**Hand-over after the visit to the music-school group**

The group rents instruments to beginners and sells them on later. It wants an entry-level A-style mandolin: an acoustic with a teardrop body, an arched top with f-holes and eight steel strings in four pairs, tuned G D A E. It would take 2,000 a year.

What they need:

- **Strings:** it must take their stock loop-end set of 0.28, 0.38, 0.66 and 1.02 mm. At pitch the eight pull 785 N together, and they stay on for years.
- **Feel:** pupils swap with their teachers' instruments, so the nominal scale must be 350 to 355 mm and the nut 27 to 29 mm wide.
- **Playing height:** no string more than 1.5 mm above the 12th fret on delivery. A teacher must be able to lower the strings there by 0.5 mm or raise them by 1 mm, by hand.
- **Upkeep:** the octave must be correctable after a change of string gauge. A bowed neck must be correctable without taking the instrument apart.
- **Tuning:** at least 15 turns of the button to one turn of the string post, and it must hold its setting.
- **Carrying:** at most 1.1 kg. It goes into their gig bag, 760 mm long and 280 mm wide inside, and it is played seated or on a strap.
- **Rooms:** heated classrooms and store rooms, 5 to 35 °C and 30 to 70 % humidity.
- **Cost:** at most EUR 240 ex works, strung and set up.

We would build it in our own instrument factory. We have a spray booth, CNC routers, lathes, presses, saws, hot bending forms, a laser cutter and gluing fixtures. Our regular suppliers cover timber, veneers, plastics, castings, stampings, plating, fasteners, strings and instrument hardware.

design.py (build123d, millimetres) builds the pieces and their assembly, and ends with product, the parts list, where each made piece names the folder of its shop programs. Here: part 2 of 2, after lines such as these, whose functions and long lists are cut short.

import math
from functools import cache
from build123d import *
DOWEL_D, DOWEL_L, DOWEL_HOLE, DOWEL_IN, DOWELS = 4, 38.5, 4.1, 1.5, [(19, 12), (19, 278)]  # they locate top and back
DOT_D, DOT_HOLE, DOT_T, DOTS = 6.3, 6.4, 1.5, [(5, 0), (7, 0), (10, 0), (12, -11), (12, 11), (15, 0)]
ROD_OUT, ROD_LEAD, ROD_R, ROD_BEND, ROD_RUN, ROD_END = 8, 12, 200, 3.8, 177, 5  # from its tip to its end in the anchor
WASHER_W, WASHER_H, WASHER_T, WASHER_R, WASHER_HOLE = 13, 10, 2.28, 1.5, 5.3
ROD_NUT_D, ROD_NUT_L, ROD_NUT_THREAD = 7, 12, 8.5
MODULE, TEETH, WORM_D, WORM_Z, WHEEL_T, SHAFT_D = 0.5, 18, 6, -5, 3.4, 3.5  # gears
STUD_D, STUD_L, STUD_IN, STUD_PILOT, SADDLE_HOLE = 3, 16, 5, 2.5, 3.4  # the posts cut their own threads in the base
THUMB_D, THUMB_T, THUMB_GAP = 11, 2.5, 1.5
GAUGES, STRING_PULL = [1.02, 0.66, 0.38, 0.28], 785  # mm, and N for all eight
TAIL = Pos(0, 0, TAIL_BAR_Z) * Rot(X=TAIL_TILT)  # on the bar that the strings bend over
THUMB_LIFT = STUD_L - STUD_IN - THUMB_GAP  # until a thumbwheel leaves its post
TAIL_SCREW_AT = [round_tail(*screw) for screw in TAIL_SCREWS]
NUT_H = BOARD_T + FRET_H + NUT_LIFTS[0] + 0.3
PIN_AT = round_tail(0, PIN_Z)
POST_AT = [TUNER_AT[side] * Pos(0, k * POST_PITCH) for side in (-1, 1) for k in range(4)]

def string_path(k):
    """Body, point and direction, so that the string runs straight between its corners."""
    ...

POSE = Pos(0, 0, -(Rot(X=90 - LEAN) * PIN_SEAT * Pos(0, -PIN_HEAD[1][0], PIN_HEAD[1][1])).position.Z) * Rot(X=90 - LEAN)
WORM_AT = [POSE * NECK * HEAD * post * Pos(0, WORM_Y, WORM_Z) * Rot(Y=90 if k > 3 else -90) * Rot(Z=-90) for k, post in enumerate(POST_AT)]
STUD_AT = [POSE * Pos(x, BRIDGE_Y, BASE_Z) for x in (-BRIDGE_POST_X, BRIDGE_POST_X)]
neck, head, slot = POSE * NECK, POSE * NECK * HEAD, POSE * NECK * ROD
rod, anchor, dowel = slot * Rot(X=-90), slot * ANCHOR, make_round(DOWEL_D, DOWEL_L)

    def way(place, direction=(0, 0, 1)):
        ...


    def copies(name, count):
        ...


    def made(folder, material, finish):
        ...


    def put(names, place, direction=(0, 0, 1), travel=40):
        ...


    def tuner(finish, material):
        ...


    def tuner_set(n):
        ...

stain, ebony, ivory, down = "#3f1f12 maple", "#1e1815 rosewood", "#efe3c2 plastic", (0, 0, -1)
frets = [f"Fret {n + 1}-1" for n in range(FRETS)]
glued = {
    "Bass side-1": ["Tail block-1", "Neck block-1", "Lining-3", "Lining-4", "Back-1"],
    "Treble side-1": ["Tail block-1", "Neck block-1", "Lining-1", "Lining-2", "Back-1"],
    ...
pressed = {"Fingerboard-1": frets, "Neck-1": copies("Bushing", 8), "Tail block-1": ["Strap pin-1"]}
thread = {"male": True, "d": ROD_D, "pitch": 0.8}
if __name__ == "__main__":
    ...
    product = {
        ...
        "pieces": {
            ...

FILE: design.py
            "Rod cover": made("cover", "rosewood", ebony),
            "Cross-piece": made("cross_piece", "ABS", ivory),
            "Extension support": made("support", "maple", stain),
            "Fingerboard": made("fingerboard", "rosewood", ebony),
            "String nut": made("nut", "acrylic", ivory),
            "Bridge base": made("bridge_base", "rosewood", ebony),
            "Thumbwheel": made("thumbwheel", "brass C360", "nickel"),
            "Saddle": made("saddle", "rosewood", ebony),
            "Tailpiece": made("tailpiece", "aluminium A380", "#17171c chrome"),
            "Strap pin": made("strap_pin", "rosewood", ebony),
            "Label": {"bought": "paper label 45 x 70", "finish": "#f0cf30 paint", "material": "card"},
            "Dowel": {"bought": f"beech dowel {DOWEL_D} x {DOWEL_L}", "finish": "beech", "material": "beech"},
            "Rod nut": {"bought": "truss rod nut M5, 4 mm hex socket", "finish": "brass", "material": "brass",
                        "threads": [{**thread, "male": False, "from": [0, 0, 0], "to": [0, 0, ROD_NUT_THREAD]}]},
            "Bridge post": {"bought": f"bridge post M{STUD_D} x {STUD_L}", "finish": "nickel", "material": "steel", "threads": [
                {"male": True, "d": STUD_D, "pitch": 0.5, "from": [0, 0, 0], "to": [0, 0, STUD_IN - STUD_L]},
                {"male": True, "d": STUD_D, "pitch": -0.5, "from": [0, 0, STUD_IN - STUD_L], "to": [0, 0, -STUD_L]}]},
            "Cover screw": {"bought": "WOOD 2x6", "finish": "blackened steel"},
            "Tuner screw": {"bought": "WOOD 2x10", "finish": "nickel"},
            "Tailpiece screw": {"bought": "WOOD 3x20", "finish": "nickel"},
            "Face dot": {"bought": "pearl inlay dot 6.3 x 1.5", "finish": "#f4ece6 plastic", "material": "pearl"},
            "Side dot": {"bought": "side dot 2 x 2", "finish": "white plastic", "material": "ABS"},
            **{name[:-2]: {"bought": "fret wire 1.8 x 0.9, radiused and cut to length", "finish": "nickel", "material": "nickel silver"} for name in frets},
            "Tuner plate": tuner("nickel", "steel"),
            "Worm": tuner("nickel", "steel"),
            "Button": tuner("#f3eeee plastic", "ABS"),
            "Worm wheel": tuner("brass", "brass"),
            "String post": tuner("nickel", "steel"),
            "Bushing": {"bought": "knurled tuner bushing 6 x 8", "finish": "nickel", "material": "brass"},
        },
        "bodies": {
            "frame": ["Top-1"],
            "saddle": ["Saddle-1"],
            **{f"thumbwheel {n}": [f"Thumbwheel-{n}"] for n in (1, 2)},
            **{f"button {n}": [f"Worm-{n}", f"Button-{n}"] for n in range(1, 9)},
            **{f"post {n}": [f"Worm wheel-{n}", f"String post-{n}"] for n in range(1, 9)},
        },
        "joins": [
            *[[a, b, "glue"] for a, others in glued.items() for b in others],
            *[[b, a, "press"] for a, others in pressed.items() for b in others],
            ["Truss rod-1", "Rod anchor-1", "glue"],  # thread locker
            ["Bridge base-1", "Top-1", "rests"],  # not its weight but the strings hold it, and it is slid to set intonation
        ],
        "joints": [
            *[{"name": f"tune {n}", "type": "hinge", "on": "frame", "moves": f"button {n}", "at": place.position, "axis": way(place)}
              for n, place in enumerate(WORM_AT, 1)],
            *[{"name": f"wind {n}", "type": "hinge", "on": "frame", "moves": f"post {n}", "at": (head * place).position, "axis": way(head),
               "holds_by": [f"Worm wheel-{n}", f"Worm-{n}"]} for n, place in enumerate(POST_AT, 1)],
            # Strung, the bridge is set from 1.5 mm down to 3 mm up; wheels and saddle come off only with the strings off
            *[{"name": f"height {n}", "type": "screw", "on": "frame", "moves": f"thumbwheel {n}", "at": place.position, "axis": way(place),
               "pitch": 0.5, "range": [-720 * THUMB_GAP, 720 * THUMB_LIFT], "comes_out": True} for n, place in enumerate(STUD_AT, 1)],
            {"name": "saddle", "type": "slide", "on": "frame", "moves": "saddle", "at": STUD_AT[0].position, "axis": way(POSE),
             "range": [-THUMB_GAP, THUMB_LIFT], "comes_out": True},
        ],
        "couples": [{"follows": f"wind {n}", "drive": f"tune {n}", "ratio": (-1 if n > 4 else 1) / TEETH, "between": [f"Worm wheel-{n}", f"Worm-{n}"]}
                    for n in range(1, 9)],
        "followers": [{"joint": "saddle", "between": ["Saddle-1", "Thumbwheel-1", "Thumbwheel-2"], "toward": -1}],  # the strings are its spring
        "cables": [{"d": GAUGES[k // 2], "finish": "bronze" if k < 4 else "steel", "through": string_path(k)} for k in range(8)],
        # The rim stays in its mould until both plates are on; the dovetail is clamped home before the back goes on
        "order": [
            put("Tail block-1", POSE),
            put("Bass side-1", POSE), put("Treble side-1", POSE), put("Neck block-1", POSE),
            put(["Lining-1", "Lining-4"], POSE), put(["Lining-2", "Lining-3"], POSE, down), put(copies("Dowel", 2), POSE),
            {"group": "top", "steps": [put("Top-1", POSE), put(["Bass bar-1", "Treble bar-1"], POSE, down)]},
            put("@top", POSE), put("Binding-1", POSE),
            {"group": "neck", "steps": [
                put("Neck-1", POSE),
                {"group": "rod", "steps": [put("Truss rod-1", anchor), put("Rod anchor-1", anchor, (0, -1, 0))]},
                put("@rod", anchor), put("Filler strip-1", neck), put("Head veneer-1", head)]},
            put("@neck", POSE, travel=60),
            {"group": "back", "steps": [put("Back-1", POSE), put("Label-1", POSE)]},
            put("@back", POSE, down), put("Cross-piece-1", POSE), put("Extension support-1", POSE),
            {"group": "board", "steps": [
                put("Fingerboard-1", neck), put(copies("Face dot", len(DOTS)), neck),
                put(copies("Side dot", len(DOTS)), neck, (-1, 0, 0)), put(frets, neck)]},
            put("@board", neck), put("String nut-1", neck),
            *[{"put": [name], "path": [way(rod) * (on + 0.5), way(slot) * 30]} for name, on in (("Rod washer-1", ROD_OUT), ("Rod nut-1", ROD_OUT - WASHER_T))],
            put("Rod cover-1", head), put(copies("Cover screw", 2), head), put(copies("Bushing", 8), head),
            put(tuner_set(0), head, down), put(tuner_set(1), head, down), put(copies("Tuner screw", 10), head, down),
            put("Tailpiece-1", POSE * PIN_AT, travel=60),
            *[put(name, POSE * place) for name, place in zip(copies("Tailpiece screw", 3), TAIL_SCREW_AT)],
            put("Strap pin-1", POSE * PIN_AT),
            {"group": "bridge", "steps": [
                put("Bridge base-1", POSE), put(copies("Bridge post", 2), POSE), put(copies("Thumbwheel", 2), POSE), put("Saddle-1", POSE)]},
            put("@bridge", POSE),
        ],
        "show": [
            {"move": {f"tune {n}": -720 for n in range(1, 9)}, "seconds": 1.4},
            {"move": {"height 1": 2160, "height 2": 2160}, "seconds": 1.2},
            {"move": {"height 1": 0, "height 2": 0}, "seconds": 0.8},
            {"move": {f"tune {n}": 0 for n in range(1, 5)}, "seconds": 1.4},
            {"move": {f"tune {n}": 0 for n in range(5, 9)}, "seconds": 1.4},
        ],
        "stands": False,
        "carries": [{"on": ["Saddle-1"], "newtons": 235, "way": way(POSE, down)}],  # the strings, with the saddle 3 mm up
        "spec": {
            "grams": 950,
            "work": [{"drive": "height 1", "by": "finger", "out": "saddle", "travel": 3}],
            "loads": [{"on": "Tailpiece-1", "newtons": STRING_PULL, "way": way(POSE * TAIL, (0, 1, 0)), "at": (POSE * TAIL).position},
                      {"on": "Neck-1", "newtons": STRING_PULL, "way": way(neck, (0, -1, 0)), "at": (neck * Pos(0, 0, NUT_H)).position}],
        },
    }
